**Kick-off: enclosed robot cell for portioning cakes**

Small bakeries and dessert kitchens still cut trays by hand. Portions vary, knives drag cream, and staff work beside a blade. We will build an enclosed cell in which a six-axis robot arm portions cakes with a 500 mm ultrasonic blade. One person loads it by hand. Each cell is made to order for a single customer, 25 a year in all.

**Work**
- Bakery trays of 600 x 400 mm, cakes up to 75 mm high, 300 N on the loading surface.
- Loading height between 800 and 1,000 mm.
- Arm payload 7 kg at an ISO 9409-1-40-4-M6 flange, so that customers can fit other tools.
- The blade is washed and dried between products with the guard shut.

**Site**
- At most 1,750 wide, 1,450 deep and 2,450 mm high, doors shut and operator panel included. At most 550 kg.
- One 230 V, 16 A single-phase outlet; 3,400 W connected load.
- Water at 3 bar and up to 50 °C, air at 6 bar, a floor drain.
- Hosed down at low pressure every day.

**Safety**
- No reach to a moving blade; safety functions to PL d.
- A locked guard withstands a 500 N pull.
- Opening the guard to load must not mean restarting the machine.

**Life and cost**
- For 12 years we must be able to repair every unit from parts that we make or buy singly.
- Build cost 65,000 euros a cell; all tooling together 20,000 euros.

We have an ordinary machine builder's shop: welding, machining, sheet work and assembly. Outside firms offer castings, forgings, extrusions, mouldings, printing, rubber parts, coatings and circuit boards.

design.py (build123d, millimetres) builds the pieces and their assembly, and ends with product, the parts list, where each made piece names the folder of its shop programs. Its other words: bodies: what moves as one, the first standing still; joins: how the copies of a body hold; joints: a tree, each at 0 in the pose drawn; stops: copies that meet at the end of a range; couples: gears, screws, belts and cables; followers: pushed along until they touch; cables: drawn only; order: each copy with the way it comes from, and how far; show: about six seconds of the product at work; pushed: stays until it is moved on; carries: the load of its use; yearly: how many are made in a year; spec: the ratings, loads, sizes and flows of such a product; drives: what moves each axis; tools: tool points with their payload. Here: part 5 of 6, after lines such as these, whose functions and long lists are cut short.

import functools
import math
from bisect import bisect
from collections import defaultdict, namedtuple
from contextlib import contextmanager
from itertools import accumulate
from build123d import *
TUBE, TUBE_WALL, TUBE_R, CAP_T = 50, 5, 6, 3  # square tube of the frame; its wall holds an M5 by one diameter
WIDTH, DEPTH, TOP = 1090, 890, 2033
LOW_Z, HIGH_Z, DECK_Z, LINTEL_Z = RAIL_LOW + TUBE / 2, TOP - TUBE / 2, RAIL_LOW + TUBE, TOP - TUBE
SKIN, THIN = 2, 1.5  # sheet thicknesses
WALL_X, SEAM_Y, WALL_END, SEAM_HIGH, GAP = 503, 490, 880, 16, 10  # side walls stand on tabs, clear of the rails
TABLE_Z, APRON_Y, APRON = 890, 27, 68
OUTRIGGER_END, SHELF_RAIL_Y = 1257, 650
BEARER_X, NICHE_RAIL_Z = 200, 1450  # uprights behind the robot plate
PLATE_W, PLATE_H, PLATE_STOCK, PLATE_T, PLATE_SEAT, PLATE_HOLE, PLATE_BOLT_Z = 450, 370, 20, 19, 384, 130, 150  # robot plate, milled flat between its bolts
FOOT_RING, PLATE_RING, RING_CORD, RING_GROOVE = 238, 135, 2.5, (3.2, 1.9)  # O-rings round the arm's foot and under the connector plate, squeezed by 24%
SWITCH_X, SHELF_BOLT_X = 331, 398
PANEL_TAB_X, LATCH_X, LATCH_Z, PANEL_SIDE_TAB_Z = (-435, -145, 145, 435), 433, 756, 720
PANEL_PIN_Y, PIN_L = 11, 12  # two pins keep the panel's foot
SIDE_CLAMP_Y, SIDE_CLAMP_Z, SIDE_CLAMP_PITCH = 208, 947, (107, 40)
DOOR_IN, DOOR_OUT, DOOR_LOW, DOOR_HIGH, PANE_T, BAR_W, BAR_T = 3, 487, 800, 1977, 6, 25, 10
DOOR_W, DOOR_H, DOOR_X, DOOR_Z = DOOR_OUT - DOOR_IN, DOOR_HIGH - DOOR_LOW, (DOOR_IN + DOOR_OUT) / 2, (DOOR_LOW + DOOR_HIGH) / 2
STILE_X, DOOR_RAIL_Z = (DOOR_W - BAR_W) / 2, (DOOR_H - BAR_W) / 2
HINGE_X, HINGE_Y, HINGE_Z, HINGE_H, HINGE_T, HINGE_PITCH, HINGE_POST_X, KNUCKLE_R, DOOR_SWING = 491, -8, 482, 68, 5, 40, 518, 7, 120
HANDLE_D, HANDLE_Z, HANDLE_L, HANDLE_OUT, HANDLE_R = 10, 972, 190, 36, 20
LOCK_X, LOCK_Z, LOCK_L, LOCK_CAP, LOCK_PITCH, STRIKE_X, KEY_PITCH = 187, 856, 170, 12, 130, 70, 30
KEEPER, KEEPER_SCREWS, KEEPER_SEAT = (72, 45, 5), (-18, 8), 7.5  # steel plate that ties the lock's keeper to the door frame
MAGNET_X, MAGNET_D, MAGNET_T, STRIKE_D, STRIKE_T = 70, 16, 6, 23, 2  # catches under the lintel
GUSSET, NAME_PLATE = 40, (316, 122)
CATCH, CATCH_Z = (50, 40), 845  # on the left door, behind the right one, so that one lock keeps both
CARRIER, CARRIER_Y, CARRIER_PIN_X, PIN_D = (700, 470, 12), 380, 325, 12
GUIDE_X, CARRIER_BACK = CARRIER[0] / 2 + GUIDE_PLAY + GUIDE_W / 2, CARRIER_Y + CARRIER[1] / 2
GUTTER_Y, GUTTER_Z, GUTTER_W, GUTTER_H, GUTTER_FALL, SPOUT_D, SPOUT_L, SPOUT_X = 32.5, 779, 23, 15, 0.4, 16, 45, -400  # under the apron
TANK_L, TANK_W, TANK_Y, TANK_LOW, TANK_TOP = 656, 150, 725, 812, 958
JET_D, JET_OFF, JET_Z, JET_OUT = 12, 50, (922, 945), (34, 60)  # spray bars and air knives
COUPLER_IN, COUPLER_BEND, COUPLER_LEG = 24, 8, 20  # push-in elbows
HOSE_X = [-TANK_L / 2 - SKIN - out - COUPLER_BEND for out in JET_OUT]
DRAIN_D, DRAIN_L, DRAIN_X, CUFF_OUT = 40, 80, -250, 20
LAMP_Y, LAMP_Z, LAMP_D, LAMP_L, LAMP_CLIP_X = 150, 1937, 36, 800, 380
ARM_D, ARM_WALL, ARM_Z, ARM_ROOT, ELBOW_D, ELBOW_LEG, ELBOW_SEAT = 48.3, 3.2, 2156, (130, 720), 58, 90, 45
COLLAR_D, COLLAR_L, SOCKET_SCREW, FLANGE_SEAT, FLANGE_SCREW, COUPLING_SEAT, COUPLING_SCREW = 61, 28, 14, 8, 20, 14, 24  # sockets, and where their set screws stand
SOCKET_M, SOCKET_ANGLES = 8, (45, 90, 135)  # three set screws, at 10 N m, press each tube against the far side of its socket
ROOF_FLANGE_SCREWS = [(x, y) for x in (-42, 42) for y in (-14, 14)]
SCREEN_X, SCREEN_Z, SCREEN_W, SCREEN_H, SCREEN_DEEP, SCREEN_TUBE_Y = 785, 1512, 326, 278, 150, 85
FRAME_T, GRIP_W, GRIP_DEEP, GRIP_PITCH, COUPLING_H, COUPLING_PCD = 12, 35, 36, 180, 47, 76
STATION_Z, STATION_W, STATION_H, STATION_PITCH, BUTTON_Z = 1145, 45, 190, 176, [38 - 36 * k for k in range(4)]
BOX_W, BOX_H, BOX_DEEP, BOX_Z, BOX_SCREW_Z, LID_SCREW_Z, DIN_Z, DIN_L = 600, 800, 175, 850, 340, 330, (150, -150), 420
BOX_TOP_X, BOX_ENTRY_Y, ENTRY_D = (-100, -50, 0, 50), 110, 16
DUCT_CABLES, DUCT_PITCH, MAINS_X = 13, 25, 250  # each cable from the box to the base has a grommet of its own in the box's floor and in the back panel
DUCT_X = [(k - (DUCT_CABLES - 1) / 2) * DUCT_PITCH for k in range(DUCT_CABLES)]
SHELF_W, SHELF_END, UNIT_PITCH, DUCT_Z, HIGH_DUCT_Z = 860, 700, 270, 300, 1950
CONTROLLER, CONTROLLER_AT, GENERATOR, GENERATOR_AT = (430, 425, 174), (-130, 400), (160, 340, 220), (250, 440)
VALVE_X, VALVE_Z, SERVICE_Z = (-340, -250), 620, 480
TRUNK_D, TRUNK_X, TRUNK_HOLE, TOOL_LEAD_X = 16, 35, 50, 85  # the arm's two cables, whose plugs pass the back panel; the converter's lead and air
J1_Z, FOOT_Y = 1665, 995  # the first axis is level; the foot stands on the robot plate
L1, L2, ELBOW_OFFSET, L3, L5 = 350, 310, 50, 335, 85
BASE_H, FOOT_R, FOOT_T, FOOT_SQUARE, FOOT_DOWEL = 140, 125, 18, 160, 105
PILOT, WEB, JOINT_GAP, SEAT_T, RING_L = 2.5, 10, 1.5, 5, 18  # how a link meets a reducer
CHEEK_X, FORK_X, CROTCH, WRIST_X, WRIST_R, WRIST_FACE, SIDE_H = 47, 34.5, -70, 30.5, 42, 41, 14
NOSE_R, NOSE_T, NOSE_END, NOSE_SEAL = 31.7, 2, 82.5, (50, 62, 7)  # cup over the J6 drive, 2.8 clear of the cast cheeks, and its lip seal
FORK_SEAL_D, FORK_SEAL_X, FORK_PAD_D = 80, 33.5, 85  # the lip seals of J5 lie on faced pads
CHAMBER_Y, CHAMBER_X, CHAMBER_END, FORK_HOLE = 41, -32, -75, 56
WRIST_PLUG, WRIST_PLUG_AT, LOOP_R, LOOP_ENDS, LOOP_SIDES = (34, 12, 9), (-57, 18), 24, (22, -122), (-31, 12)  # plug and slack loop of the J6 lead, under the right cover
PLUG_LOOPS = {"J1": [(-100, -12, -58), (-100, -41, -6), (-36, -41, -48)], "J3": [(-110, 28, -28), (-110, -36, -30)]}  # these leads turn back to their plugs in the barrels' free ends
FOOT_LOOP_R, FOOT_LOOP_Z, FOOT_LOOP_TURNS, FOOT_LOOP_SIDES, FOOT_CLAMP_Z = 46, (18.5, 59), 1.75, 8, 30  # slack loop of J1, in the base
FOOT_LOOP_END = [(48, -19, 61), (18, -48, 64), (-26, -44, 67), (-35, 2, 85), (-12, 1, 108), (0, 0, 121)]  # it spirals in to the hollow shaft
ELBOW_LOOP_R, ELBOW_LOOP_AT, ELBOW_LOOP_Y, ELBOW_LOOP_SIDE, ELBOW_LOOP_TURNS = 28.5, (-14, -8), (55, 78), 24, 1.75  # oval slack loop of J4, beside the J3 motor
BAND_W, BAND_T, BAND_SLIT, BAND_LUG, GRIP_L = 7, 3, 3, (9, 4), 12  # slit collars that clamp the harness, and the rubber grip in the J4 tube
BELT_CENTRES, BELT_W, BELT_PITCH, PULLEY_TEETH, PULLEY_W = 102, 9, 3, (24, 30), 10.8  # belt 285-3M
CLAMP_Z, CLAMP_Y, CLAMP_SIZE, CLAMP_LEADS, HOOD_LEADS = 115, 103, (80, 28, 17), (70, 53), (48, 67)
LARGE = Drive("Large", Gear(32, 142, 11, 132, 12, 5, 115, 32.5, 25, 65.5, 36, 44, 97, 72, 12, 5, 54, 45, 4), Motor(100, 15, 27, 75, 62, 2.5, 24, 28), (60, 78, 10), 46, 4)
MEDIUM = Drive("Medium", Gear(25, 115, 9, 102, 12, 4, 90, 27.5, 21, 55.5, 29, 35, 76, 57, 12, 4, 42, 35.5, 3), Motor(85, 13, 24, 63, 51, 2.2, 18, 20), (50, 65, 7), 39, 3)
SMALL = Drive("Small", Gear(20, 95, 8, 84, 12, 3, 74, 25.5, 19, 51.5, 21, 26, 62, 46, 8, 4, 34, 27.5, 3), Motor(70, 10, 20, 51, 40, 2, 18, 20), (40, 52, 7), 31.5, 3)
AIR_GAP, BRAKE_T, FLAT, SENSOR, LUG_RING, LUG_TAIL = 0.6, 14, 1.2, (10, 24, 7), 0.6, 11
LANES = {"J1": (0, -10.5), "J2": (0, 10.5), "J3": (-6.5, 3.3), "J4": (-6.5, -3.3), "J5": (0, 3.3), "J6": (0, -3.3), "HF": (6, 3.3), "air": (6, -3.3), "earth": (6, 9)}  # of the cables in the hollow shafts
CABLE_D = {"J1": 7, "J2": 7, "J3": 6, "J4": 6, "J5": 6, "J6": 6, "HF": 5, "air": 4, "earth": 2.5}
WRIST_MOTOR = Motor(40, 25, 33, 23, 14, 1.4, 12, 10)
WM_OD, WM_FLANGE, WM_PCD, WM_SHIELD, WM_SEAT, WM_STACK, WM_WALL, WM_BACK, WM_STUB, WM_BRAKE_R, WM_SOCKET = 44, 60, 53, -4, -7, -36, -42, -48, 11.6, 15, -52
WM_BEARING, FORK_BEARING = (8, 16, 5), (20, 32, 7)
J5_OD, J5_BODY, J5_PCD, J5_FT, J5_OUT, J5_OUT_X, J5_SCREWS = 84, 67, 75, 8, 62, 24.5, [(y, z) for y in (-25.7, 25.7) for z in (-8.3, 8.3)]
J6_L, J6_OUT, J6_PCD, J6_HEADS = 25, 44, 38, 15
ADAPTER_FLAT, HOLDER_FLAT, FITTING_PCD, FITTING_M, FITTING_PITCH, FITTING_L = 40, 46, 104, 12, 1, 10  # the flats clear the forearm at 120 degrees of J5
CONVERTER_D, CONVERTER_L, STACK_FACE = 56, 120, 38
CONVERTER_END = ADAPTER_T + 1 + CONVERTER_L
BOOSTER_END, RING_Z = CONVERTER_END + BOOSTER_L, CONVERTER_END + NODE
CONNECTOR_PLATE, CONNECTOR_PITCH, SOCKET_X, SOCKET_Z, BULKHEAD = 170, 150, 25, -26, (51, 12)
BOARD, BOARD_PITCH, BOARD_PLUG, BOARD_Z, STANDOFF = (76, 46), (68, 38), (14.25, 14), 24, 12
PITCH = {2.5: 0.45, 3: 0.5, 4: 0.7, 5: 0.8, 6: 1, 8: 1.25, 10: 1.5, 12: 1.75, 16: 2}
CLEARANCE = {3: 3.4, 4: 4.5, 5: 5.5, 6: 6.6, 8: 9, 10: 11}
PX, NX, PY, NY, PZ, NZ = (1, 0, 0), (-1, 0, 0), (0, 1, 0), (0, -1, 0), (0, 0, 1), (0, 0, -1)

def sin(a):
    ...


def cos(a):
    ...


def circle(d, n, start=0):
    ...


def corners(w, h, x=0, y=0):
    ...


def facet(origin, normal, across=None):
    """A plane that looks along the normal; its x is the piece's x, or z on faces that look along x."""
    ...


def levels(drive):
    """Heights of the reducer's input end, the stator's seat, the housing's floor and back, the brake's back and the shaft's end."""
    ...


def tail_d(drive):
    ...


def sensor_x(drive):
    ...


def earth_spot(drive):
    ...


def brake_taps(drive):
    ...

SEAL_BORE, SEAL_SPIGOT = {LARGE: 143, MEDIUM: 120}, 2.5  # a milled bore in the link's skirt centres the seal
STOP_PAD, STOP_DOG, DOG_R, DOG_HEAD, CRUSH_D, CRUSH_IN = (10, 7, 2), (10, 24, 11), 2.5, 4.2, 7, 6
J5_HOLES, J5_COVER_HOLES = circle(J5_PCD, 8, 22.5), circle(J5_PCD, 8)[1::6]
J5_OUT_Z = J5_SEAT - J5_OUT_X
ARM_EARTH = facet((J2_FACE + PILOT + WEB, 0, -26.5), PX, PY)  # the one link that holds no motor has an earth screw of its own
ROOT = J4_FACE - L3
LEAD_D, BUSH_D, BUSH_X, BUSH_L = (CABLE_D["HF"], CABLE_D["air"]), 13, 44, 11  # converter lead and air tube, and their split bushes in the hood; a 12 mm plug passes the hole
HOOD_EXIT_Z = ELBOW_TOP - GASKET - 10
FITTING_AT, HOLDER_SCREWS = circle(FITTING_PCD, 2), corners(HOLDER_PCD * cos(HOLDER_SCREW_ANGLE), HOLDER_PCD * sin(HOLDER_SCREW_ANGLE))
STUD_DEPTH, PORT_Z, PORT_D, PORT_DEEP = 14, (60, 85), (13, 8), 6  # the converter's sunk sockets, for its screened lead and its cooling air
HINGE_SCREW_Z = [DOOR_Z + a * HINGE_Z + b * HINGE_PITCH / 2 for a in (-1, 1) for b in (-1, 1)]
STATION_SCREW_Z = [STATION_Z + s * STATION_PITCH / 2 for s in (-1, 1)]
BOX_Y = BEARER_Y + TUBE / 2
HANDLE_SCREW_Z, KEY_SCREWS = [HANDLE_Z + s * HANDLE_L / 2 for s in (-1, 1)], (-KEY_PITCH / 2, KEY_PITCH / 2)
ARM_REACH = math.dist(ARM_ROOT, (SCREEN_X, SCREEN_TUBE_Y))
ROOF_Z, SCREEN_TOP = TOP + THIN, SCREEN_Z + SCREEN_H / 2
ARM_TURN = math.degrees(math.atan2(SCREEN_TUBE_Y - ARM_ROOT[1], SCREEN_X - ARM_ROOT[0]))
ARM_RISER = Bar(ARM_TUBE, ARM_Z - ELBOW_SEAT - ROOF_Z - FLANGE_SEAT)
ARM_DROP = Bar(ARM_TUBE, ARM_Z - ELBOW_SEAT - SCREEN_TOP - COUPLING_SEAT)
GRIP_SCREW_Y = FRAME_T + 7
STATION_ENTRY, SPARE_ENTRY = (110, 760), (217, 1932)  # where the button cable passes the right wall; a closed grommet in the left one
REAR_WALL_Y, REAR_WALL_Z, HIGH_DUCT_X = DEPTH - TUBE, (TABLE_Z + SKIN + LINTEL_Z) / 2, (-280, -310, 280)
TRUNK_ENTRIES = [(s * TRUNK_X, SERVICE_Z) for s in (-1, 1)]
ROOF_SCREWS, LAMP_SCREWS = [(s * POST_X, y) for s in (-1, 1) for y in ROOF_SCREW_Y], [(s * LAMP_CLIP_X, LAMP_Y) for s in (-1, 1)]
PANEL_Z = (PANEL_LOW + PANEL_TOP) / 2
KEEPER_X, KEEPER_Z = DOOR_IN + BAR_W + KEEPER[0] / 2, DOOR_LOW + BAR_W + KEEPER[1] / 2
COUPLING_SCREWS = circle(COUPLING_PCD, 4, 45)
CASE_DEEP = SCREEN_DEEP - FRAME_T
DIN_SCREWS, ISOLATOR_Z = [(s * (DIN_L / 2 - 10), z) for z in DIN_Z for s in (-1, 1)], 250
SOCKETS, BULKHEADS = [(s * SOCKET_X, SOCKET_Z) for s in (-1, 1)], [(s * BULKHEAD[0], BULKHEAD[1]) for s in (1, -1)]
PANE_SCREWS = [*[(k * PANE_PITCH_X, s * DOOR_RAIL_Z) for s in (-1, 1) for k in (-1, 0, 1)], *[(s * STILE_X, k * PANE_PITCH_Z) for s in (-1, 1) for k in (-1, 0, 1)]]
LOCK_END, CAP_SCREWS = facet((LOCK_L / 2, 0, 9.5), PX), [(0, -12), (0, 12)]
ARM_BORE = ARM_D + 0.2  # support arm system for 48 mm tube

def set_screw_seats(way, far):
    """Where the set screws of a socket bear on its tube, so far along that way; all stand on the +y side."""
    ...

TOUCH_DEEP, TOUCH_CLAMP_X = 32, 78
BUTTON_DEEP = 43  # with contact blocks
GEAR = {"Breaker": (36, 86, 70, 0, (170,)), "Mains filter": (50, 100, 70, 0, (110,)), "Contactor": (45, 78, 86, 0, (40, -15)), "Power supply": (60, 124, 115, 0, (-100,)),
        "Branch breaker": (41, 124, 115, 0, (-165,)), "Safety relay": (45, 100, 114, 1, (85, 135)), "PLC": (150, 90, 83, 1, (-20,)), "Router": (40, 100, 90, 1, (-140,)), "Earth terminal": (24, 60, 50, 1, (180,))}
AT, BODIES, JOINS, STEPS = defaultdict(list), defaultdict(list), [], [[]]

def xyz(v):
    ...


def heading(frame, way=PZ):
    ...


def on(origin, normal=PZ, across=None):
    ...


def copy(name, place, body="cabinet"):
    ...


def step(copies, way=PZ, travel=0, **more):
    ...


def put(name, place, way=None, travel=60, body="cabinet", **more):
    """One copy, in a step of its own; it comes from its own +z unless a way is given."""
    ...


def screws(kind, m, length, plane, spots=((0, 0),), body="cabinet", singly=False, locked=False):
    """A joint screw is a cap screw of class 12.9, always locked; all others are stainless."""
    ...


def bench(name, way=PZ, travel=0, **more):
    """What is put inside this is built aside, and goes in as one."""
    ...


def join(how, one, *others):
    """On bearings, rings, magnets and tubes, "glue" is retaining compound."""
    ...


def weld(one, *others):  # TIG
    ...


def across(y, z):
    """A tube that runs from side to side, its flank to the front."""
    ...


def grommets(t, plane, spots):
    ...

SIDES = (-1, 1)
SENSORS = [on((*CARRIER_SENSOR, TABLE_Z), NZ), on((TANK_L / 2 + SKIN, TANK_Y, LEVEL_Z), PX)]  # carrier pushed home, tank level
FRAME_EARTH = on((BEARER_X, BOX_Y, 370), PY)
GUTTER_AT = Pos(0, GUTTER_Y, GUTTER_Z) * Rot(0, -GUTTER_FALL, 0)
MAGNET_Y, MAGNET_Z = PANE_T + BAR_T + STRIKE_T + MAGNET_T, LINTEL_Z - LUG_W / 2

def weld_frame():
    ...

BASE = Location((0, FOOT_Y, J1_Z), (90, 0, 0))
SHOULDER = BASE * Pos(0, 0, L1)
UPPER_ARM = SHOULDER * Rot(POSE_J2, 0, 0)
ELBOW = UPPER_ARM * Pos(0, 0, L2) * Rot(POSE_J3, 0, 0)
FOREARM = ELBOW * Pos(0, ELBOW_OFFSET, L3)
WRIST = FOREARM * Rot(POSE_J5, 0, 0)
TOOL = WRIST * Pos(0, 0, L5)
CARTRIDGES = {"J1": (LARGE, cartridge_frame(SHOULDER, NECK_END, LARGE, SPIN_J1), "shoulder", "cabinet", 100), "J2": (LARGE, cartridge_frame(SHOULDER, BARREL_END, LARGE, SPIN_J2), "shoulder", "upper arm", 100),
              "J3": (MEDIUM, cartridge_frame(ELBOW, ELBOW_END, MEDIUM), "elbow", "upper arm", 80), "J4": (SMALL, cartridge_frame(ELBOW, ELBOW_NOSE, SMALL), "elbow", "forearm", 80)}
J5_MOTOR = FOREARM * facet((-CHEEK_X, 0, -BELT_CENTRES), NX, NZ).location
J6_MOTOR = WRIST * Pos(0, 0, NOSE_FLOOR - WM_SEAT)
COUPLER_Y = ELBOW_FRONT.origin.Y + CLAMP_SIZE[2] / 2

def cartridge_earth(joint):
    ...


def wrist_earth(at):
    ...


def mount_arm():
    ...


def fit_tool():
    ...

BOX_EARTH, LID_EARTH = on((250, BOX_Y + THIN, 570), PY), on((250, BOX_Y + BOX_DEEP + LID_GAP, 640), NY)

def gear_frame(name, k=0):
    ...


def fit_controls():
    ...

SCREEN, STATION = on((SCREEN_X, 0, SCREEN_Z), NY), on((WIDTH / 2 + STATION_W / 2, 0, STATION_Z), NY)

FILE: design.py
def fit_roof_and_screen():
    with bench("roof", PZ, 130):
        put("Roof", Pos(0, DEPTH / 2, TOP))
        clips = [put("Lamp clip", across(LAMP_Y, LAMP_Z) * Pos(0, 0, -x), NZ, 10) for x, _ in LAMP_SCREWS]
        screws("Button", 5, 12, Pos(0, 0, ROOF_Z), LAMP_SCREWS)
        join("clamp", put("Lamp", across(LAMP_Y, LAMP_Z), PX, LAMP_L), *clips)
    screws("Button", 5, 10, Pos(0, 0, ROOF_Z), ROOF_SCREWS)
    flange = Pos(*ARM_ROOT, ROOF_Z)
    put("Roof flange", flange, travel=10)
    screws("Cap", 5, 16, flange * Pos(0, 0, 8), ROOF_FLANGE_SCREWS)
    first, second = Location((*ARM_ROOT, ARM_Z), (0, 0, ARM_TURN)), Location((SCREEN_X, SCREEN_TUBE_Y, ARM_Z), (0, 0, ARM_TURN + 180))
    along = heading(first, PX)

    def tighten(socket, way, far=ELBOW_LEG - SOCKET_SCREW):
        for seat in set_screw_seats(way, far):
            screws("Set", SOCKET_M, 8, socket * seat.offset(8).location, locked=True)
    put("Arm riser", flange * Pos(0, 0, FLANGE_SEAT + ARM_RISER.length / 2), travel=30)
    tighten(flange, PZ, FLANGE_SCREW)
    put("Arm elbow", first)
    tighten(first, NZ)
    put("Arm boom", first * on((ARM_REACH / 2, 0, 0), PX))
    tighten(first, PX)
    put("Arm elbow", second, along)
    tighten(second, PX)
    put("Arm drop", second * Pos(0, 0, -ELBOW_SEAT - ARM_DROP.length / 2), NZ)
    tighten(second, NZ)
    coupling = Pos(SCREEN_X, SCREEN_TUBE_Y, SCREEN_TOP)
    with bench("screen", NZ, 45):
        case = put("Screen case", SCREEN * Pos(0, 0, -SCREEN_DEEP))
        weld(put("Screen case top", on((SCREEN_X, SCREEN_DEEP - CASE_DEEP / 2, SCREEN_TOP), NZ), PZ, 10), case)
        weld(put("Screen case floor", on((SCREEN_X, SCREEN_DEEP - CASE_DEEP / 2, SCREEN_TOP - SCREEN_H + SKIN), NZ), NZ, 10), case)
        grommets(SKIN, coupling * Pos(0, 0, -SKIN), [(0, 0)])
        put("Screen coupling", coupling, travel=10)
        screws("Button", 5, 16, coupling * Pos(0, 0, 5), COUPLING_SCREWS)
        step([copy("Nut M5", coupling * on((x, y, -SKIN), NZ)) for x, y in COUPLING_SCREWS], NZ, 15)
        with bench("screen front", NY, 50):
            frame = put("Screen frame", SCREEN)
            join("glue", put("Screen plate", SCREEN * Pos(0, 0, -3), travel=10), frame)
            step([copy("Touchscreen", SCREEN), copy("Touchscreen glass", SCREEN * Pos(0, 0, 2))], NY, 40)
            for s in SIDES:
                clamp = SCREEN * on((s * TOUCH_CLAMP_X, 0, -TOUCH_DEEP), NZ, (s, 0, 0))
                put("Screen clamp", clamp, travel=35)
                screws("Cap", 4, 12, clamp * Pos(0, 0, 4))
        for s in SIDES:
            grip = on((SCREEN_X + s * SCREEN_W / 2, 0, SCREEN_Z), (0, 0, s), (s, 0, 0))
            put("Screen grip", grip, (s, 0, 0), 10)
            screws("Button", 5, 12, grip * on((3, GRIP_SCREW_Y, 0), PX), [(u * GRIP_PITCH / 2, 0) for u in SIDES])
    tighten(coupling, PZ, COUPLING_SCREW)
    with bench("button station", PX, 10):
        step([copy("Button box", STATION), copy("Button box lid", STATION)], NY, 0)
        for name, z in zip(("Emergency stop", "Stop button", "Start button", "Reset button"), BUTTON_Z):
            put(name, STATION * Pos(0, z, 0), travel=BUTTON_DEEP + 5)
    screws("Button", 5, 50, on((WIDTH / 2 + STATION_W, TUBE / 2, 0), PX), [(z, 0) for z in STATION_SCREW_Z])


def hang_doors():
    for s in SIDES:
        put("Side clamp", on((s * (WALL_X + SKIN), SIDE_CLAMP_Y, SIDE_CLAMP_Z), (s, 0, 0), PY), travel=10)
        screws("Button", 5, 8, on((s * WALL_X, SIDE_CLAMP_Y, SIDE_CLAMP_Z), (-s, 0, 0), PY), corners(*SIDE_CLAMP_PITCH), singly=True)
        put("Door switch", on((s * SWITCH_X, TUBE, HIGH_Z), PY, NX), path=[[0, 30, 0], [0, 0, -120], [0, -200, 0]])
    screws("Button", 6, 60, on((0, 0, HIGH_Z), NY), [(s * SWITCH_X, 0) for s in SIDES])
    lock = on((LOCK_X, APRON_Y, LOCK_Z), NY)
    with bench("guard lock", NY, 30):
        step([copy("Guard lock", lock), copy("Guard lock cap", lock)], NY, 0)
        screws("Button", 3, 16, lock * LOCK_END.offset(LOCK_CAP - 2).location, CAP_SCREWS)
    screws("Button", 5, 20, lock * Pos(0, 0, 10), [(s * LOCK_PITCH / 2, 0) for s in SIDES])
    step([copy("Door magnet", on((s * MAGNET_X, MAGNET_Y, MAGNET_Z), NY)) for s in SIDES], NY, 10)
    join("rests", put("Carrier", Pos(0, CARRIER_Y, TABLE_Z + SKIN), NY, CARRIER_BACK), "Table-1")
    with bench("lower panel", path=[[0, 0, PIN_L + 1], [0, -30, 0]]):
        panel = put("Lower panel", on((0, 0, PANEL_Z), PY))
        for s in SIDES:
            weld(put("Latch sleeve", on((s * LATCH_X, THIN, LATCH_Z), PY), travel=10), panel)
    step([copy("Panel latch", on((s * LATCH_X, 0, LATCH_Z), NY)) for s in SIDES], NY, 35)
    for s, side in zip(SIDES, ("Left", "Right")):
        body, y = side.lower() + " door", PANE_T + BAR_T / 2
        face = on((s * DOOR_X, 0, DOOR_Z), NY)
        with bench(body, NY, 60):
            stiles = [put("Hinge stile", Pos(s * (DOOR_X + STILE_X), y, DOOR_Z), body=body), put("Handle stile" if s > 0 else "Meeting stile", Pos(s * (DOOR_X - STILE_X), y, DOOR_Z), NY, 20, body)]
            rails = [weld(put(name, on((s * DOOR_X, y, DOOR_Z + k * DOOR_RAIL_Z), (s, 0, 0), (0, 0, -s)), NY, 20, body), *stiles) for name, k in (("Door bottom rail", -1), ("Door top rail", 1))]
            corner_x, corner_z = s * (DOOR_OUT - BAR_W), DOOR_HIGH - BAR_W
            if s < 0:
                weld(put("Door gusset", Pos(corner_x + GUSSET / 2, y, corner_z - GUSSET / 2), NY, 20, body), stiles[0], rails[1])
                weld(put("Door catch", on((0, PANE_T + BAR_T, CATCH_Z), PY), travel=10, body=body), stiles[1])
            else:
                weld(put("Keeper plate", on((KEEPER_X, PANE_T, KEEPER_Z), PY), travel=10, body=body), stiles[1], rails[0])
            put("Magnet strike", on((s * MAGNET_X, PANE_T + BAR_T, DOOR_Z + DOOR_RAIL_Z), PY), travel=10, body=body)
            pane = put(side + " pane", face * Pos(0, 0, -PANE_T), travel=10, body=body)
            step([copy("Pane screw", face * Pos(x, z, 0), body) for x, z in PANE_SCREWS], NY, 20)
            step([copy("Pane sleeve", on((s * (DOOR_X + STILE_X), 0, z), PY), body) for z in HINGE_SCREW_Z], NY, 10)
            if s < 0:
                join("glue", put("Name plate", on((corner_x + 1 + NAME_PLATE[0] / 2, PANE_T + 1, corner_z - 1 - NAME_PLATE[1] / 2), NY), PY, 20, body), pane)
            else:
                put("Door handle", on((DOOR_X - STILE_X, PANE_T, HANDLE_Z), NY, PZ), travel=20, body=body)
                screws("Button", 5, 16, on((DOOR_X - STILE_X, PANE_T + BAR_T, 0), PY, NX), [(0, z) for z in HANDLE_SCREW_Z], body)
                keeper = on((STRIKE_X, PANE_T + KEEPER[2], LOCK_Z), PY)
                put("Lock key", keeper, travel=10, body=body)
                screws("Button", 5, 12, keeper * Pos(0, 0, KEEPER_SEAT), [(u, 0) for u in KEEPER_SCREWS], body, locked=True)  # from inside
            key = on((s * SWITCH_X, PANE_T + BAR_T, DOOR_Z + DOOR_RAIL_Z), PY, NX)
            put("Switch key", key, travel=10, body=body)
            screws("Button", 4, 12, key * Pos(0, 0, 7), [(u, 0) for u in KEY_SCREWS], body)
        for k in SIDES:
            hinge = on((s * HINGE_X, HINGE_Y, DOOR_Z + k * HINGE_Z), (0, 0, s), (s, 0, 0))
            step([copy("Hinge fixed leaf", hinge), copy("Hinge door leaf", hinge, body)], NY, 20)
        screws("Button", 5, 12, on((s * HINGE_POST_X, -HINGE_T, 0), NY), [(0, z) for z in HINGE_SCREW_Z])
        screws("Button", 5, 20, on((s * (DOOR_X + STILE_X), -HINGE_T, 0), NY), [(0, z) for z in HINGE_SCREW_Z], body)


BODIES["cabinet"] = []
DOOR_STOP = weld_frame()
mount_arm()
fit_tool()
fit_controls()
fit_roof_and_screen()
hang_doors()


# ================================================================ cables and hoses but for the two leads to the tool
def run(body, frame, *spots):
    return [(body, (frame * Pos(*p)).position) for p in spots]


def fixed(*spots):
    return run("cabinet", Pos(), *spots)


def cable(d, corners, finish="black rubber", radius=0):
    """A cable along straight runs between corners, each rounded by 3.3 diameters, or by the given radius or one of its own."""
    radii, corners = [max(radius, 3.3 * d, *corner[2:]) for corner in corners[1:-1]], [corner[:2] for corner in corners]
    ways = [(b - a).normalized() for (_, a), (_, b) in zip(corners, corners[1:])]
    legs = [(b - a).length for (_, a), (_, b) in zip(corners, corners[1:])]
    cuts = [0, *[r * math.tan(math.radians(u.get_angle(v)) / 2) for r, u, v in zip(radii, ways, ways[1:])], 0]
    shares = [min(1, leg / (a + b + 1e-9)) for leg, a, b in zip(legs, cuts, cuts[1:])]
    through = [(*corners[0], ways[0])]
    for k, (body, p) in enumerate(corners[1:-1], 1):
        cut = cuts[k] * min(shares[k - 1:k + 1])
        through += [(body, p - ways[k - 1] * cut, ways[k - 1]), (body, p + ways[k] * cut, ways[k])]
    through.append((*corners[-1], ways[-1]))
    apart = [b for a, b in zip(through, through[1:]) if (b[1] - a[1]).length > 0.5]
    return {"d": d, "finish": finish, "through": [[body, xyz(p), xyz(way)] for body, p, way in (through[0], *apart)]}


# Each arm cable keeps its lane through the hollow shafts. At J1 and J4 a slack loop between two clamps shares the joint's turn, so that no plug is pulled:
# 580 mm or more lie between the clamps of J1 and 700 between those of J4: under 330 degrees a metre, in robot cable rated for 360. The run through J2 and J3 is held by the clamps on the J1 and J3 brakes.
# A motor's cable has three phases and an earth core (0.75 mm2 for J1 and J2, else 0.34), a brake pair, and three screened pairs for the encoder's 5 V, data and back-up cell, all insulated with FEP.
STARTS = {**{name: (x + a, y + b) for names, (x, y) in zip((("J1", "J3", "J4"), ("J2", "J5", "J6", "earth")), SOCKETS) for name, (a, b) in LANES.items() if name in names},
          "HF": BULKHEADS[0], "air": BULKHEADS[1]}
SOCKET_FACE, BOARD_FACE = 9 - PLATE_T, STANDOFF + 1.6 - PLATE_T
ORANGE, GREY, BLUE, EARTH = "#d8691c rubber", "grey rubber", "#2a62b8 plastic", "#8db52a plastic"


def on_drive(joint, *spots):
    return run(CARTRIDGES[joint][2], CARTRIDGES[joint][1], *spots)


def plug(joint, out, aside=0):
    """Into the connector on the back of a cartridge."""
    drive = CARTRIDGES[joint][0]
    return on_drive(joint, *[(-sensor_x(drive) - aside, 0, levels(drive).brake - 10 - u) for u in (out, 0)])


def coil(x, y, r, z0, z1, turns, start, sides=4):
    """Corners about a clockwise helix."""
    count, far = round(turns * sides), r / cos(180 / sides)
    return [(x + far * cos(a := start - (k + 0.5) * 360 / sides), y + far * sin(a), z0 + (z1 - z0) * (k + 0.5) / count) for k in range(count)]


def swept(corners, radius):
    return [(*corner, radius) for corner in corners]


def foot_loop(name):
    """A cable's corners in the bundle that winds up the base. The lanes lie flat in the loop, and stand as in the shaft at its end."""
    a, b = LANES[name]
    middle = [Vector(p) for p in ((19, -FOOT_LOOP_R, FOOT_LOOP_Z[0]), *coil(0, 0, FOOT_LOOP_R, *FOOT_LOOP_Z, FOOT_LOOP_TURNS, 270, FOOT_LOOP_SIDES), *FOOT_LOOP_END, (0, 0, BASE_H))]
    for before, here, after in zip(middle, middle[1:], middle[2:]):
        way = ((here - before).normalized() + (after - here).normalized()).normalized()
        left = Vector(-way.Y, way.X).normalized()
        yield here + left * b + left.cross(way) * a


def to_shoulder(name):
    a, b = LANES[name]
    face = FITTING_L - 3 - PLATE_T if STARTS[name] in BULKHEADS else SOCKET_FACE
    loop = list(foot_loop(name))[3 if name == "air" else 2 if STARTS[name][0] < 0 else 0:]  # each joins the bundle where that passes its socket
    return [*run("cabinet", BASE, (*STARTS[name], face), (*STARTS[name], loop[0].Z - 2), loop[0]), *swept(run("cabinet", BASE, *loop[1:-1]), 30),
            *run("cabinet", BASE, (a, b, loop[-1].Z), (a, b, BASE_H + 10)), *run("shoulder", SHOULDER, (a, b, -92))]


def to_upper_arm(name):
    a, b = LANES[name]
    return [*to_shoulder(name), *run("shoulder", SHOULDER, (a, b, a - 62), (a - 65, b, a - 62), (a - 65, b, -a), (-38, b, -a)), *run("upper arm", UPPER_ARM, (84, b, -a))]


def to_elbow(name):
    a, b = LANES[name]
    return [*to_upper_arm(name), *run("upper arm", UPPER_ARM, (110 + a, b, -a), (105 + a, b, 110), (86 + a, b, 225), (96 + a, b, L2 + a), (64, b, L2 + a)), *run("elbow", ELBOW, (-42, b, a))]


def round_elbow(name, up=1):
    """From the J3 shaft, round the back of its motor, into the elbow's body: toward the forearm (1) or the hood (-1)."""
    a, b = LANES[name]
    return run("elbow", ELBOW, (a - 76, b, a), (a - 76, 38 + b, 16 * up + a), (-40, 49 + b, 27 * up + a * (up > 0)))


def to_forearm(name):
    b, (x, z), (y0, y1) = LANES[name][1], ELBOW_LOOP_AT, ELBOW_LOOP_Y
    oval = [(x + u, b + y, z + v + math.copysign(ELBOW_LOOP_SIDE / 2, v)) for u, v, y in coil(0, 0, ELBOW_LOOP_R, y0, y1, ELBOW_LOOP_TURNS, 90, 8)]
    return [*to_elbow(name), *round_elbow(name), *swept(run("elbow", ELBOW, *oval), ELBOW_LOOP_R),
            *run("elbow", ELBOW, (x - ELBOW_LOOP_R, y1 + b, 26), (0, ELBOW_OFFSET + b, 64), (0, ELBOW_OFFSET + b, 80)), *run("forearm", FOREARM, (0, b, ROOT + 4 - GRIP_L))]


def to_tool(name, k):
    """The converter's lead or its air, in four lengths that plug together: up the cabinet, through the arm to the clamp, loose to the tool, and into the converter.
    The loose length is a coiled cord that draws out to 1400; J4 and J6, both at their ends, wind up 850 of it."""
    x, y, side, half, d = CLAMP_LEADS[k], HOOD_LEADS[k], 1 - 2 * k, CLAMP_SIZE[1] / 2, LEAD_D[k]
    fitting_x, port_z, coil_x = FITTING_AT[k][0], PORT_Z[k], (92, 52)[k]
    supply = [fixed((210, UNIT_BACKS[1], DUCT_Z), (210, UNIT_BACKS[1] + 150, DUCT_Z)), [*valve_port(1, -1, 15), *fixed((-150, DEPTH - 110, SERVICE_Z))]][k]
    loop = [[(125, -75, -10), (125, -30, 20)], [(68, -112, -35), (-90, -112, 10), (-135, -30, 40)]][k]
    return [cable(d, [*supply, *up_to_arm(side * TOOL_LEAD_X, BULKHEADS[k], 23)]),
            cable(d, [*to_elbow(name), *round_elbow(name, -1), *run("elbow", ELBOW, (-8, y, HOOD_EXIT_Z), (78 - 4 * k, y, HOOD_EXIT_Z), (x + 6, COUPLER_Y + 4, -50), (x, COUPLER_Y, 40), (x, COUPLER_Y, CLAMP_Z - half - 5))]),
            cable(d, [*run("elbow", ELBOW, (x, COUPLER_Y, CLAMP_Z + half + 6), (x, COUPLER_Y, CLAMP_Z + 45)),
                      *run("forearm", FOREARM, (coil_x + 17, 45, -145), *coil(coil_x, -84, 17, -140, -60, 9, 0), *loop), *run("tool", TOOL, (side * 90, 0, -38), (fitting_x, 0, -38), (fitting_x, 0, -20))], radius=17),
            cable(d, run("tool", TOOL, (fitting_x, 0, FITTING_L), (fitting_x, 0, 35), (fitting_x, -55, port_z), (0, -62, port_z), (0, PORT_DEEP - CONVERTER_D / 2, port_z)))]


def to_roll_motor():
    """J6 is plugged on the right cheek. Its lead takes up J5's turn as twist along a flat oval loop, and enters the trunnion in one wide bend."""
    (z, y), low, high, half = WRIST_PLUG_AT, CHEEK_X + 3.4, CHEEK_X + 9.4, WRIST_PLUG[0] / 2
    cheek, (front, back), (outer, inner) = FOREARM * facet((0, 0, 0), PX).location, LOOP_ENDS, LOOP_SIDES
    return [cable(CABLE_D["J6"], [*to_forearm("J6"), *run("forearm", FOREARM, (0, LANES["J6"][1], -134), (low + 1, -6, -134), (low + 1, -y, z - half - 22), (low + 1, -y, z - half))], ORANGE),
            cable(CABLE_D["J6"], [*run("forearm", cheek, (z + half, y, low + 1), (front, y, low + 1), (front, outer, low + 1), (back, outer, low), (back, inner, high), (0, 0, high)),
                      *run("wrist", WRIST, (WRIST_X, 0, 0), (21, 0, 0))], ORANGE, LOOP_R)]


def drive_leads(joint):
    """From a cartridge's connector to its windings, encoder, brake and earth screw."""
    drive = CARTRIDGES[joint][0]
    x, r, z, m = sensor_x(drive), drive.brake_r, levels(drive), drive.motor
    low, end = z.brake - 3, SENSOR[1] / 2
    return [cable(2.5, on_drive(joint, (-x, end, low), (-x, end + 4, low), (5 - x, r, low - 7), (0, r, low - 7), (0, r, z.stack - (m.length - m.stack) / 2)), ORANGE),
            cable(2, on_drive(joint, (-x, -end, low), (-x, -end - 3, low), (3 - x, -x, low - 6), (x - 3, -x, low - 6), (x, -end - 3, low), (x, -end, low)), GREY),
            cable(0.9, on_drive(joint, (3 - x, -end, low), (3 - x, -end - 4, low), (3 - x, -end - 4, z.brake)), GREY),
            cable(1.8, [*on_drive(joint, (-x - 3, -end, low), (-x - 3, earth_spot(drive)[0][1], z.brake - 1.6)), *run(CARTRIDGES[joint][2], cartridge_earth(joint), (0, LUG_TAIL, 1.6))], EARTH, 12)]


def wrist_leads(body, at):
    return [cable(2, run(body, at, (16, 0, WM_BACK - 0.3), (16, 0, WM_STACK - 4)), ORANGE), cable(0.9, run(body, at, (18, 5, -55), (18, 9, -55), (14, 9, -55)), GREY),
            cable(1.4, [*run(body, wrist_earth(at), (0, LUG_TAIL, 1.6)), *run(body, at, *[(x, y, WM_BACK - 1.6) for x, y in circle(41.6, 12)[4:0:-1]], (18, 5, WM_BACK - 1.6))], EARTH)]


def terminal(name, side, u=0, out=25, k=0, deep=30):
    """Out of the top (1) or bottom (-1) of a device on the rails."""
    return run("cabinet", gear_frame(name, k), *[(u, -side * (GEAR[name][1] / 2 + more), deep) for more in (0, out)])


def link(d, one, other, finish=GREY):
    return cable(d, [*one, *other[::-1]], finish)


ENTRY_Y, BOX_LOW, BOX_TOP, FRONT_OF_GEAR = BOX_Y + BOX_ENTRY_Y, BOX_Z - BOX_H / 2, BOX_Z + BOX_H / 2, BOX_Y + 150
UNIT_BACKS = [spot[1] + size[1] / 2 for spot, size in ((CONTROLLER_AT, CONTROLLER), (GENERATOR_AT, GENERATOR))]


def ahead(lead):
    """Brings a terminal's lead out in front of the gear."""
    p = lead[-1][1]
    return [*lead, *fixed((p.X, FRONT_OF_GEAR, p.Z))]


def through_floor(lead, x, z):
    """From a terminal, along the axis of its own grommet in the bottom of the box, down to z."""
    return [*ahead(lead), *fixed((x, ENTRY_Y, BOX_LOW + 60), (x, ENTRY_Y, z))]


def downward(lead, entry):
    """Out of the box, and in through the back panel."""
    x = DUCT_X[entry]
    return [*through_floor(lead, x, DUCT_Z), *fixed((x, DEPTH - 50, DUCT_Z))]


def upward(lead, entry, dx=0):
    x = BOX_TOP_X[entry] + dx
    return [*ahead(lead), *fixed((x, FRONT_OF_GEAR, BOX_TOP - 110), (x, ENTRY_Y, BOX_TOP - 50), (x, ENTRY_Y, BOX_TOP + 150))]


def to_unit(k, x):
    return fixed((x, UNIT_BACKS[k] + 50, DUCT_Z), (x, UNIT_BACKS[k], DUCT_Z))


def under_roof(x):
    return fixed((x, ENTRY_Y, HIGH_DUCT_Z), (x, REAR_WALL_Y - 60, HIGH_DUCT_Z))


def up_to_arm(x, spot, out):
    """From the cabinet's base, up its back, to a socket that stands so far out of the connector plate."""
    return fixed((x, DEPTH - 120, SERVICE_Z), (x, DEPTH + 70, SERVICE_Z), (x, DEPTH + 70, BOX_TOP + 50), (spot[0], BOX_Y + 40, BOX_TOP + 200),
                 *[(spot[0], y, J1_Z + spot[1]) for y in (BOX_Y + 40, FOOT_Y + PLATE_T + out)])


def valve_port(k, side, dx=0, out=45):
    return fixed(*[(VALVE_X[k] + dx, DEPTH - 24, VALVE_Z + side * (30 + more)) for more in (0, out)])


# Supply rails
#   230 V 16 A: cord, isolator, breaker, filter. Unswitched to the 24 V supply; through both contactors to the servo stage of the robot drive unit (6.5 A) and to the generator (6.5 A).
#   24 V 10 A, never switched, to the branch breaker alone. Its channels: the drive unit's control input (6 A on 0.75 mm2: processor, and brake and encoder outputs that limit their own current);
#   PLC with sensors, buttons and screen (2 A); PLC outputs with lamp and valves (2 A); safety relays with door switches, guard lock and contactor coils (2 A); router (1 A). No core is under 0.25 mm2.
#   The drive unit makes the motor rails (325 V DC link; peaks of 8 A for J1 and J2, 4 A for J3, 2 A for J4 to J6). J1 and J2 are wound for 0.73 N m/A.
#   Earth: cord to the earth terminal; from there to box, lid, frame and both units. The earth core of each motor's cable ends on a screw of that motor, which is bolted to bare metal of
#   its link: shoulder, elbow, forearm, wrist. The upper arm has a lead of its own, and the base stands on bare metal of the robot plate.
# Drivers and inputs
#   Motors, brakes, encoders J1 to J6: drive unit, two arm cables of three axes each, arm sockets, then one hybrid cable to each motor's connector. The brake board in the foot clamps the coils, and its cell keeps the encoders' turn counts over their third pair.
#   Converter: generator, screened HF lead, whose screen earths the stack. Its cooling air is tapped ahead of the air valve's solenoid; air knives, at 2 bar: air valve. Spray bars: water valve. Both valves and the lamp: PLC outputs.
#   Carrier and level sensors, pressure switch, start, stop and reset buttons: PLC inputs. Touchscreen and router: Ethernet from the PLC.
#   Both door switches and the guard lock's contacts: two channels to the first safety relay. It makes the drive unit stop the arm and switch off its torque, and bars the generator's output;
#   both stay alive while a cake is loaded. The PLC's release of the lock passes this relay, and only at standstill.
#   Emergency stop: two channels to the second safety relay, which trips the first and drops both contactors; the brakes then close.
#   Brake release, with the torque off: one axis is chosen on the screen, and is free while the reset button is held. Teaching is by a pendant with an enabling switch, plugged into the drive unit.
CABLES = [
    cable(CABLE_D["J1"], [*to_shoulder("J1"), *run("shoulder", SHOULDER, (*LANES["J1"], -62), *PLUG_LOOPS["J1"]), *plug("J1", 36, 2)], ORANGE),
    cable(CABLE_D["J2"], [*to_shoulder("J2"), *run("shoulder", SHOULDER, (*LANES["J2"], -62), (-70, LANES["J2"][1], -62), (-70, LANES["J2"][1], 10)), *plug("J2", 24)], ORANGE),
    cable(CABLE_D["J3"], [*to_elbow("J3"), *run("elbow", ELBOW, (-62, *LANES["J3"][::-1]), *PLUG_LOOPS["J3"]), *plug("J3", 10, 2)], ORANGE),
    cable(CABLE_D["J4"], [*to_elbow("J4"), *round_elbow("J4")[:1], *run("elbow", ELBOW, (-82, 24, 22), (-54, 36, 36)), *plug("J4", 30)], ORANGE),
    cable(CABLE_D["J5"], [*to_forearm("J5"), *run("forearm", FOREARM, (*LANES["J5"], -144), (5, 0, -130)), *run("forearm", J5_MOTOR, (21, 0, WM_SOCKET))], ORANGE),
    *to_roll_motor(),
    cable(CABLE_D["earth"], [*to_upper_arm("earth"), *run("upper arm", UPPER_ARM * ARM_EARTH.location * Rot(0, 0, 90), (20, -9, 14), (14, 14, 12), (0, 20, 3), (0, LUG_TAIL, 1.6))], EARTH),
    *[lead for joint in CARTRIDGES for lead in drive_leads(joint)], *wrist_leads("forearm", J5_MOTOR), *wrist_leads("wrist", J6_MOTOR),
    *[cable(3, run("cabinet", BASE, *[(s * 15, SOCKET_Z + 8, z) for z in (SOCKET_FACE, 6)], *[(BOARD_PLUG[0] + 4 * s, BOARD_Z - BOARD_PLUG[1], z) for z in (6, BOARD_FACE)]), GREY) for s in SIDES],  # to the brake board
    *[cable(3, run("cabinet", BASE, *[(BOARD_PLUG[0] + 4 * s, BOARD_Z + BOARD_PLUG[1], z) for z in (BOARD_FACE, 10)], *[(s * 14, SOCKET_Z - 4, z) for z in (10, SOCKET_FACE)]), GREY)
      for s in SIDES],  # and back, crimped behind each socket to its three motors' brake and back-up pairs
    *[cable(TRUNK_D, [*fixed(*[(x, y, DUCT_Z - 45) for y in (UNIT_BACKS[0], DEPTH - 120)]), *up_to_arm(x, socket, 11)]) for (x, _), socket in zip(TRUNK_ENTRIES, SOCKETS)],  # arm cables
    *to_tool("HF", 0), *to_tool("air", 1),
    cable(9.5, fixed((MAINS_X, OUTRIGGER_END + 15, 5), (MAINS_X, ENTRY_Y, 5), (MAINS_X, ENTRY_Y, BOX_LOW + 60), (255, ENTRY_Y - 20, BOX_LOW + 160),
                     (255, ENTRY_Y - 20, BOX_Z + ISOLATOR_Z - 5), (BOX_W / 2, ENTRY_Y - 20, BOX_Z + ISOLATOR_Z - 5))),  # mains cord
    link(7, fixed((BOX_W / 2, ENTRY_Y - 20, BOX_Z + ISOLATOR_Z + 5), (230, ENTRY_Y - 20, BOX_Z + ISOLATOR_Z + 5)), terminal("Breaker", 1, out=62)),
    link(7, terminal("Breaker", -1, out=37), terminal("Mains filter", -1, out=30)),
    link(7, terminal("Mains filter", 1, -10, 30), terminal("Contactor", 1, out=41)),
    link(5, terminal("Mains filter", 1, 10, 60), terminal("Power supply", 1, out=48)),
    link(7, terminal("Contactor", -1, out=30), terminal("Contactor", -1, out=30, k=1)),
    cable(8, [*downward(terminal("Contactor", 1, -12, 35, 1), 2), *to_unit(0, -100)]),
    cable(8, [*downward(terminal("Contactor", 1, 12, 35, 1), 8), *to_unit(1, 250)]),
    link(5, terminal("Power supply", 1, -20, 30, deep=70), terminal("Branch breaker", 1, out=30, deep=70)),
    cable(5, [*downward(terminal("Branch breaker", -1, -14, 30, deep=70), 1), *to_unit(0, -130)], GREY),  # the drive unit's control supply
    link(4, terminal("Branch breaker", -1, -16, 90), terminal("Router", 1, out=60)),
    *[link(4, terminal("Branch breaker", -1, u, out), terminal("PLC", 1, v, 60)) for u, out, v in ((-6, 80, -68), (4, 70, -56))],  # its logic, and its outputs
    link(4, terminal("Branch breaker", -1, 14, 60), terminal("Safety relay", 1, -15, 90)),
    *[link(3, terminal("Safety relay", 1, 8 * k, 90, 1, 55), terminal("Contactor", -1, 14, 60, k, 55)) for k in (0, 1)],
    link(5, terminal("Safety relay", 1, 0, 24, deep=85), terminal("Safety relay", 1, -10, 24, 1, 85)),  # supply, and the contacts by which the second trips the first
    link(4, terminal("Router", -1), terminal("PLC", -1, -68, 30)), link(3, terminal("Safety relay", -1, -18), terminal("PLC", -1, 68, 30)),
    link(3, terminal("Earth terminal", 1, out=40), fixed((BOX_W / 2, ENTRY_Y - 28, BOX_Z + ISOLATOR_Z + 2), (240, ENTRY_Y - 28, BOX_Z + ISOLATOR_Z + 2)), EARTH),
    link(3, terminal("Earth terminal", -1, 6), run("cabinet", BOX_EARTH, (0, 0, 16), (0, 0, 60)), EARTH),

    link(3, terminal("Earth terminal", -1, 0, 20, deep=14), run("cabinet", LID_EARTH, (0, 0, 16), (0, 0, 50)), EARTH),
    cable(3, [*through_floor(terminal("Earth terminal", -1, -6), BEARER_X, FRAME_EARTH.position.Z), *run("cabinet", FRAME_EARTH, (0, 0, 60), (0, 0, 16))], EARTH),
    cable(5, [*downward(terminal("PLC", -1, -30), 4), *to_unit(0, -60)], GREY), cable(4, [*downward(terminal("Safety relay", -1, -6), 6), *to_unit(0, -40)], GREY),
    cable(4, [*downward(terminal("Safety relay", -1, 4), 10), *fixed((DUCT_X[10] + 15, DEPTH - 80, DUCT_Z + 15), (280, DEPTH - 80, DUCT_Z + 15)), *to_unit(1, 310)], GREY),  # bars the generator
    cable(5, [*downward(terminal("PLC", -1, 55), 9), *to_unit(1, 290)], GREY),
    *[cable(4, [*downward(terminal("PLC", -1, -55 + 10 * k), 3 * k), *fixed((VALVE_X[k] + 10, DEPTH - 110, VALVE_Z - 80), (VALVE_X[k], DEPTH - 110, VALVE_Z), (VALVE_X[k], DEPTH - 86, VALVE_Z))], GREY) for k in (0, 1)],
    cable(5, [*downward(terminal("Safety relay", -1, 8, k=1), 12), *fixed((460, DEPTH - 90, 600), (460, *STATION_ENTRY), (WIDTH / 2 + STATION_W / 2, *STATION_ENTRY)),
              *run("cabinet", STATION, (0, -STATION_H / 2 - 220, -34), (0, -STATION_H / 2 - 30, -34))]),
    cable(3.5, [*downward(terminal("Safety relay", -1, 14), 11), *fixed((320, DEPTH - 120, 700), (320, 120, 808), (320, 21, 808), (320, 21, LOCK_Z), (LOCK_X + LOCK_L / 2 + LOCK_CAP, 21, LOCK_Z))], GREY),
    *[cable(3, [*downward(terminal("PLC", -1, 20 + 10 * k), 5 + 2 * k), *fixed((350, DEPTH - 100, 640 + 20 * k)), *run("cabinet", place, (0, 0, out), (0, 0, 40))], GREY)
      for k, (place, out) in enumerate(zip(SENSORS, (130, 54)))],
    cable(5, [*upward(terminal("PLC", 1, -40), 0), *under_roof(HIGH_DUCT_X[1]), *fixed((-450, REAR_WALL_Y - 140, HIGH_DUCT_Z), (-450, LAMP_Y, LAMP_Z), (-LAMP_L / 2, LAMP_Y, LAMP_Z))], "white rubber"),
    *[cable(4, [*upward(terminal("Safety relay", 1, 16, 20 + 12 * k, deep=30 + 40 * k), 1 + k), *under_roof(HIGH_DUCT_X[2 * k]), *fixed((s * SWITCH_X, LAMP_Y + 80, LINTEL_Z - 15), (s * SWITCH_X, TUBE + 18, LINTEL_Z - 15))], GREY)
      for k, s in enumerate(SIDES)],
    cable(6, [*upward(terminal("PLC", 1, 40), 3), *fixed((ARM_ROOT[0], ENTRY_Y, ROOF_Z + 3.5), (*ARM_ROOT, ROOF_Z + 3.5), (*ARM_ROOT, ARM_Z), (SCREEN_X, SCREEN_TUBE_Y, ARM_Z),
                                                        (SCREEN_X, SCREEN_TUBE_Y, SCREEN_Z), (SCREEN_X, TOUCH_DEEP, SCREEN_Z))], GREY),
    *[cable(8, [*valve_port(k, -1, out=VALVE_Z - 30 - SERVICE_Z)[:1], *fixed((x, DEPTH - 30, SERVICE_Z), (x, DEPTH + 70, SERVICE_Z), (x, DEPTH + 70, 4), (x, OUTRIGGER_END + 15, 4))], BLUE) for k, x in enumerate(VALVE_X)],
    *[cable(8, [*valve_port(k, 1, 10 * s, 40 + 14 * k), *fixed((HOSE_X[k], TANK_Y + s * JET_OFF, 760 + 25 * k), (HOSE_X[k], TANK_Y + s * JET_OFF, z - COUPLER_LEG))], BLUE)
      for k, z in enumerate(JET_Z) for s in SIDES],
    cable(DRAIN_D, fixed((DRAIN_X, TANK_Y, TANK_LOW - DRAIN_L - CUFF_OUT), (DRAIN_X, TANK_Y, DRAIN_D / 2), (DRAIN_X, DEPTH + 20, DRAIN_D / 2)), GREY),
    cable(SPOUT_D, [*run("cabinet", GUTTER_AT, *[(SPOUT_X, 0, -SPOUT_L - CUFF_OUT - u) for u in (0, 60)]), *fixed((-465, 100, 500), (-465, 100, SPOUT_D / 2), (-490, 225, SPOUT_D / 2), (-490, DEPTH + 20, SPOUT_D / 2))], GREY),
]

# ================================================================ what the pieces are
STAINLESS, ALLOY, CAST = "stainless steel 304", "aluminium 6061-T6", "aluminium A356"
BRUSHED, WHITE = "#d6d6d3 stainless steel", "#f0f0ee paint"
MADE = [  # material, finish, pieces
    (STAINLESS, BRUSHED, "Left post, Right post, Rear post, Lintel, Sill, Cross rail, Table rail, Foot rail, Shelf rail, Roof bearer, Top side rail, Bottom side rail, Rear rail, Table bearer, Table stiffener, Outrigger, "
     "Outrigger tie, Robot bearer, Bearer tie, Tube cap, Foot boss, Sensor boss, Lug, Panel tab, Side bracket, Table, Carrier guide, Carrier pin, Rear wall, Niche hood, Niche floor, Niche flange, Back panel, Left front wall, Left rear wall, "
     "Right front wall, Right rear wall, Roof, Shelf, Lower panel, Electrical box, Box lid, Robot plate, Connector plate, Hinge stile, Meeting stile, Handle stile, Door bottom rail, Door top rail, "
     "Door gusset, Door catch, Door handle, Keeper plate, Gutter, Gutter spout, Splash hood, Box top, Box floor"),
    (STAINLESS, "#c8c8c6 paint", "Arm riser, Arm boom, Arm drop"),
    ("stainless steel 316", BRUSHED, "Tank, Tank back, Tank end, Tank inlet end, Jet bar, Air bar, Drain pipe"),
    ("galvanised steel DX51D", "zinc steel", "Backplate"),
    ("PC", "clear", "Left pane, Right pane"),
    ("HDPE", "#3c3c3a plastic", "Carrier"),
    ("aluminium 5052-H32", "#6e7073 paint", "Name plate, Screen plate"),
    ("aluminium 5052-H32", "#18181a paint", "Screen case, Screen case top, Screen case floor"),
    ("aluminium 5052-H32", "aluminium", "Large stop block, Medium stop block"),
    (ALLOY, "#dcdce0 paint", "Screen frame"),
    ("aluminium 6063-T6", "#22408f paint", "Screen grip"),
    (CAST, WHITE, "Base, Shoulder, Upper arm, Elbow, Forearm"),
    (ALLOY, WHITE, "Wrist, Wrist nose"),
    ("PA12", WHITE, "Shoulder cap, Elbow cap, Elbow hood, Forearm cover"),
    ("PA12", "black plastic", "Lead clamp, Large harness clamp, Medium harness clamp, Foot harness clamp"),
    ("acetal (POM)", "#b9a98a plastic", "Node ring"),
    ("foam", "dark grey rubber", "Shoulder gasket, Elbow gasket, Hood gasket, Forearm gasket"),  # closed-cell EPDM
    (ALLOY, "aluminium", "Large motor housing, Medium motor housing, Small motor housing, Wrist motor housing, Wrist motor shield, Trunnion, "
     "Large cable tube, Medium cable tube, Small cable tube"),
    (ALLOY, "#f2f2f2 aluminium", "Tool adapter, Tool holder"),
    (ALLOY, "#77787a aluminium", "Booster mount, Clamp ring"),
    ("steel C45", "steel", "Large rotor shaft, Medium rotor shaft, Small rotor shaft, Wrist motor shaft, Stop dog"),
    (STAINLESS, "stainless steel", "Stop slider"),
    ("stainless steel 303", "stainless steel", "Tool flange"),
    ("titanium grade 2", "#45403a titanium", "Booster, Blade"),  # tuned for this grade, and worked at under half its fatigue strength
    ("FR4", "green", "Brake board"),
]
PIECES = {name: {"folder": name.lower().replace(" ", "_"), "material": material, "finish": finish} for material, finish, names in MADE for name in names.split(", ")}


def bought(name, what, material, finish, grams, *threads):
    PIECES[name] = {"bought": what, "material": material, "finish": finish, "grams": grams, **({"threads": [t for group in threads for t in group]} if threads else {})}


def thread(m, start, end, male=False, pitch=None):
    return [{"male": male, "d": m, "pitch": pitch or PITCH[m], "from": xyz(start), "to": xyz(end)}]


def tapped(m, spots, z0, z1):
    return [t for x, y in spots for t in thread(m, (x, y, z0), (x, y, z1))]


def socket_threads(way, far, d):
    return [t for seat in set_screw_seats(way, far) for t in thread(SOCKET_M, *[seat.offset((across - ARM_D) / 2).origin for across in (d, ARM_BORE)])]


STANDARDS = {"Joint screw": "ISO4762", "Cap screw": "ISO4762", "Button screw": "ISO7380", "Set screw": "ISO4026", "Nut": "ISO4032", "Washer": "ISO7089", "Dowel": "ISO2338"}
for name in list(AT):
    kind, _, size = name.split(",")[0].rpartition(" ")
    if kind in STANDARDS:
        material, finish = ("alloy steel 12.9, zinc flake", "zinc steel") if kind == "Joint screw" else ("stainless steel A2", "stainless steel")
        PIECES[name] = {"bought": f"{STANDARDS[kind]} {size}", "material": material, "finish": finish}
    if kind == "Crush sleeve":
        m = int(size[1:])
        bought(name, f"spacer sleeve {m + 6} x {CLEARANCE[m]} x {TUBE - TUBE_WALL}", "stainless steel 304", "stainless steel", 4 * m)
    if kind == "Lead bush":
        bought(name, f"split sealing bush, hole {BUSH_D}, for a {size} mm lead", "rubber EPDM", "black rubber", 2)
    if kind == "Spring pin":
        bought(name, f"slotted spring pin ISO 8752 {size.replace('x', ' x ')}, heavy duty, 6.32 kN", "spring steel", "oiled spring steel", round(0.033 * int(size[2:]), 2))
    if name.startswith("Grommet"):
        bought(name, f"membrane grommet IP65, hole 16, for one cable up to 10, panel {name.split()[2]}", "rubber EPDM", "black rubber", 1.5)

# The high-torque series has the standard one's outline and 1.3 times its torque.
REDUCERS = {"J1": (178, 2200, 750, 330), "J2": (178, 2200, 750, 330), "J3": (82, 1100, 370, 170), "J4": (44, 700, 220, 100)}  # N m, and grams of housing, output, input
for joint, (drive, _, _, _, ratio) in CARTRIDGES.items():
    g, z, (torque, *grams) = drive.gear, levels(drive), REDUCERS[joint]
    unit = f"strain wave reducer, high-torque hollow unit {g.size}, {ratio} to 1, {torque} N m, bore {g.bore}, with crossed roller bearing"
    bought(f"{joint} reducer housing", unit, "alloy steel", "grey steel", grams[0])
    bought(f"{joint} reducer output", unit, "bearing steel", "bright steel", grams[1], tapped(g.om, circle(g.opcd, g.on), g.outz, g.outz - 8))
    bought(f"{joint} reducer input", unit, "alloy steel", "bright steel", grams[2], tapped(g.im, circle(g.ipcd, 6), z.input, z.input + 5.5))
for name, motor, torque, *grams in (("Large", LARGE.motor, 2.4, 255, 250, 177), ("Medium", MEDIUM.motor, 1.4, 164, 168, 120), ("Small", SMALL.motor, 0.75, 89, 103, 72), ("Wrist", WRIST_MOTOR, 0.32, 95, 45, 40)):
    unit = f"frameless servo motor {motor.od} x {motor.stack}, bore {motor.bore}, {torque} N m, wound for 230 V"
    for part, material, finish, mass in zip(("stator stack", "stator windings", "magnet rotor"), ("laminated silicon steel", "copper, potted", "steel ring with neodymium magnets"), ("steel", "copper", "nickel"), grams):
        bought(f"{name} {part}", unit, material, finish, mass)
for drive, torque, grams in ((LARGE, 4, 420), (MEDIUM, 2, 320), (SMALL, 1, 220)):
    z, unit = levels(drive), f"spring-applied hollow-shaft brake {torque} N m, 24 V 8 W, bore {tail_d(drive)}"
    bought(f"{drive.name} brake", unit, "steel", "blackened steel", grams, tapped(3, brake_taps(drive), z.brake, z.brake + 6))
    bought(f"{drive.name} brake disc", unit, "steel with friction lining", "#8a6a3a plastic", grams // 10)
    bought(f"{drive.name} encoder ring", f"magnetic encoder ring {tail_d(drive) + 8}, absolute 18 bit", "steel", "nickel", 25)
for drive in (LARGE, MEDIUM, SMALL):
    bought(f"{drive.name} face seal", f"axial lip seal with spigot, for bore {SEAL_BORE.get(drive, drive.gear.od + 1)} and gap {JOINT_GAP}", "rubber FKM", "dark grey rubber", 3)
bought("Stop pad", "self-adhesive buffer pad {} x {} x {}, hard polyurethane".format(*STOP_PAD), "TPU", "#d08a20 plastic", 0.2)
for size, grams in ((LARGE.bearing, 105), (MEDIUM.bearing, 52), (SMALL.bearing, 33), (WM_BEARING, 4), (FORK_BEARING, 18)):
    for ring in ("inner", "outer"):
        bought("Bearing {}x{}x{} ".format(*size) + ring + " ring", "thin section ball bearing {} x {} x {}, sealed".format(*size), "bearing steel", "bright steel", grams / 2)
UNIT = "strain wave reducer, flat unit 20, 80 to 1, 24 N m, with crossed roller bearing"  # both flat units lie within 6 mm of catalogue outlines
bought("J5 reducer housing", UNIT, "alloy steel", "grey steel", 300, tapped(3, J5_COVER_HOLES, -J5_FT, 0))
bought("J5 reducer output", UNIT, "bearing steel", "bright steel", 260, tapped(4, [(z, y) for y, z in J5_SCREWS], J5_OUT_Z, J5_OUT_Z - 8))
bought("J5 reducer input", UNIT, "alloy steel", "bright steel", 35)
UNIT = "strain wave reducer, flat unit 17, 50 to 1, 11 N m, with crossed roller bearing"
bought("J6 reducer housing", UNIT, "alloy steel", "grey steel", 240)
bought("J6 reducer output", UNIT, "bearing steel", "bright steel", 110, tapped(3, circle(J6_PCD, 8, 22.5), J6_L, J6_L - 6))
bought("J6 reducer input", UNIT, "alloy steel", "bright steel", 25)
UNIT = "spring-applied brake 0.5 N m, 24 V 5 W, bore 8"
bought("Wrist brake", UNIT, "steel", "blackened steel", 80)
bought("Wrist brake disc", UNIT, "steel with friction lining", "#8a6a3a plastic", 6)
bought("Wrist encoder ring", "magnetic encoder ring 16, absolute 17 bit", "steel", "nickel", 5)
bought("Wrist encoder", "encoder reader, absolute 17 bit multi-turn, with keyed motor socket", "PBT-GF30", "black plastic", 12)
bought("Encoder reader", "encoder reader, absolute 18 bit multi-turn, 5 V", "PBT-GF30", "green", 4)
bought("Motor connector", "keyed hybrid motor connector, 500 V 8 A, plug and socket", "PBT-GF30", "black plastic", 5)
bought("Wrist connector", "keyed in-line hybrid motor connector, 500 V 4 A, with crimped contacts", "PBT-GF30", "black plastic", 7)
bought("Earth lug", "ring terminal M3, for 0.25 to 1.5 mm2", "copper", "tin", 0.4)
bought("Fork seal", f"axial lip seal {FORK_SEAL_D} x {FORK_SEAL_X - WRIST_X:g}", "rubber FKM", "dark grey rubber", 4)
bought("Nose seal", "rotary shaft seal {} x {} x {}, stainless spring".format(*NOSE_SEAL), "rubber FKM", "black rubber", 12)
bought("Cable bush", "cable bush, hole 13, bore 10", "rubber EPDM", "black rubber", 1)
bought("Fork plug", f"blanking plug {FORK_HOLE}", "rubber EPDM", "#9a9a98 rubber", 12)
for name, teeth in zip(("Motor pulley", "Reducer pulley"), PULLEY_TEETH):
    bought(name, f"timing pulley HTD 3M, {teeth} teeth, 9 mm belt, D-bore 8", "aluminium", "aluminium", teeth / 2)
bought("Timing belt", "timing belt HTD 3M, 3 mm pitch, 9 wide, endless, 285 long, 95 teeth", "rubber CR", "black rubber", 6)
bought("Converter", "sealed ultrasonic converter 20 kHz 1500 W, air cooled", "titanium", "#8d8378 steel", 1250, thread(12, (0, 0, CONVERTER_END), (0, 0, CONVERTER_END - STUD_DEPTH)))
PIECES["Stack stud"] = {"bought": "ROD M12x24"}
PIECES["Booster"]["threads"] = thread(12, (0, 0, CONVERTER_END), (0, 0, CONVERTER_END + STUD_DEPTH)) + thread(12, (0, 0, BOOSTER_END), (0, 0, BOOSTER_END - STUD_DEPTH))
for name, bore in (("Foot O-ring", FOOT_RING), ("Plate O-ring", PLATE_RING)):
    PIECES[name] = {"bought": f"ORING {bore}x{RING_CORD}", "material": "rubber EPDM"}
UNIT = "sealed bulkhead coupler M12 x 1, {} long, with a coaxial insert for 2.5 kV or one for 4 mm air tube"
bought("Lead fitting", UNIT.format(FITTING_L), "acetal (POM)", "#1f4fa8 plastic", 10, thread(FITTING_M, (0, 0, 0), (0, 0, -FITTING_L), True, FITTING_PITCH))
bought("Lead coupler", UNIT.format(CLAMP_SIZE[1] + 5), "acetal (POM)", "black plastic", 10, thread(FITTING_M, (0, 0, 0), (0, 0, -CLAMP_SIZE[1] - 5), True, FITTING_PITCH))
bought("Coupler nut", "panel nut M12 x 1", "stainless steel A2", "stainless steel", 1.4, thread(FITTING_M, (0, 0, 0), (0, 0, 3), pitch=FITTING_PITCH))
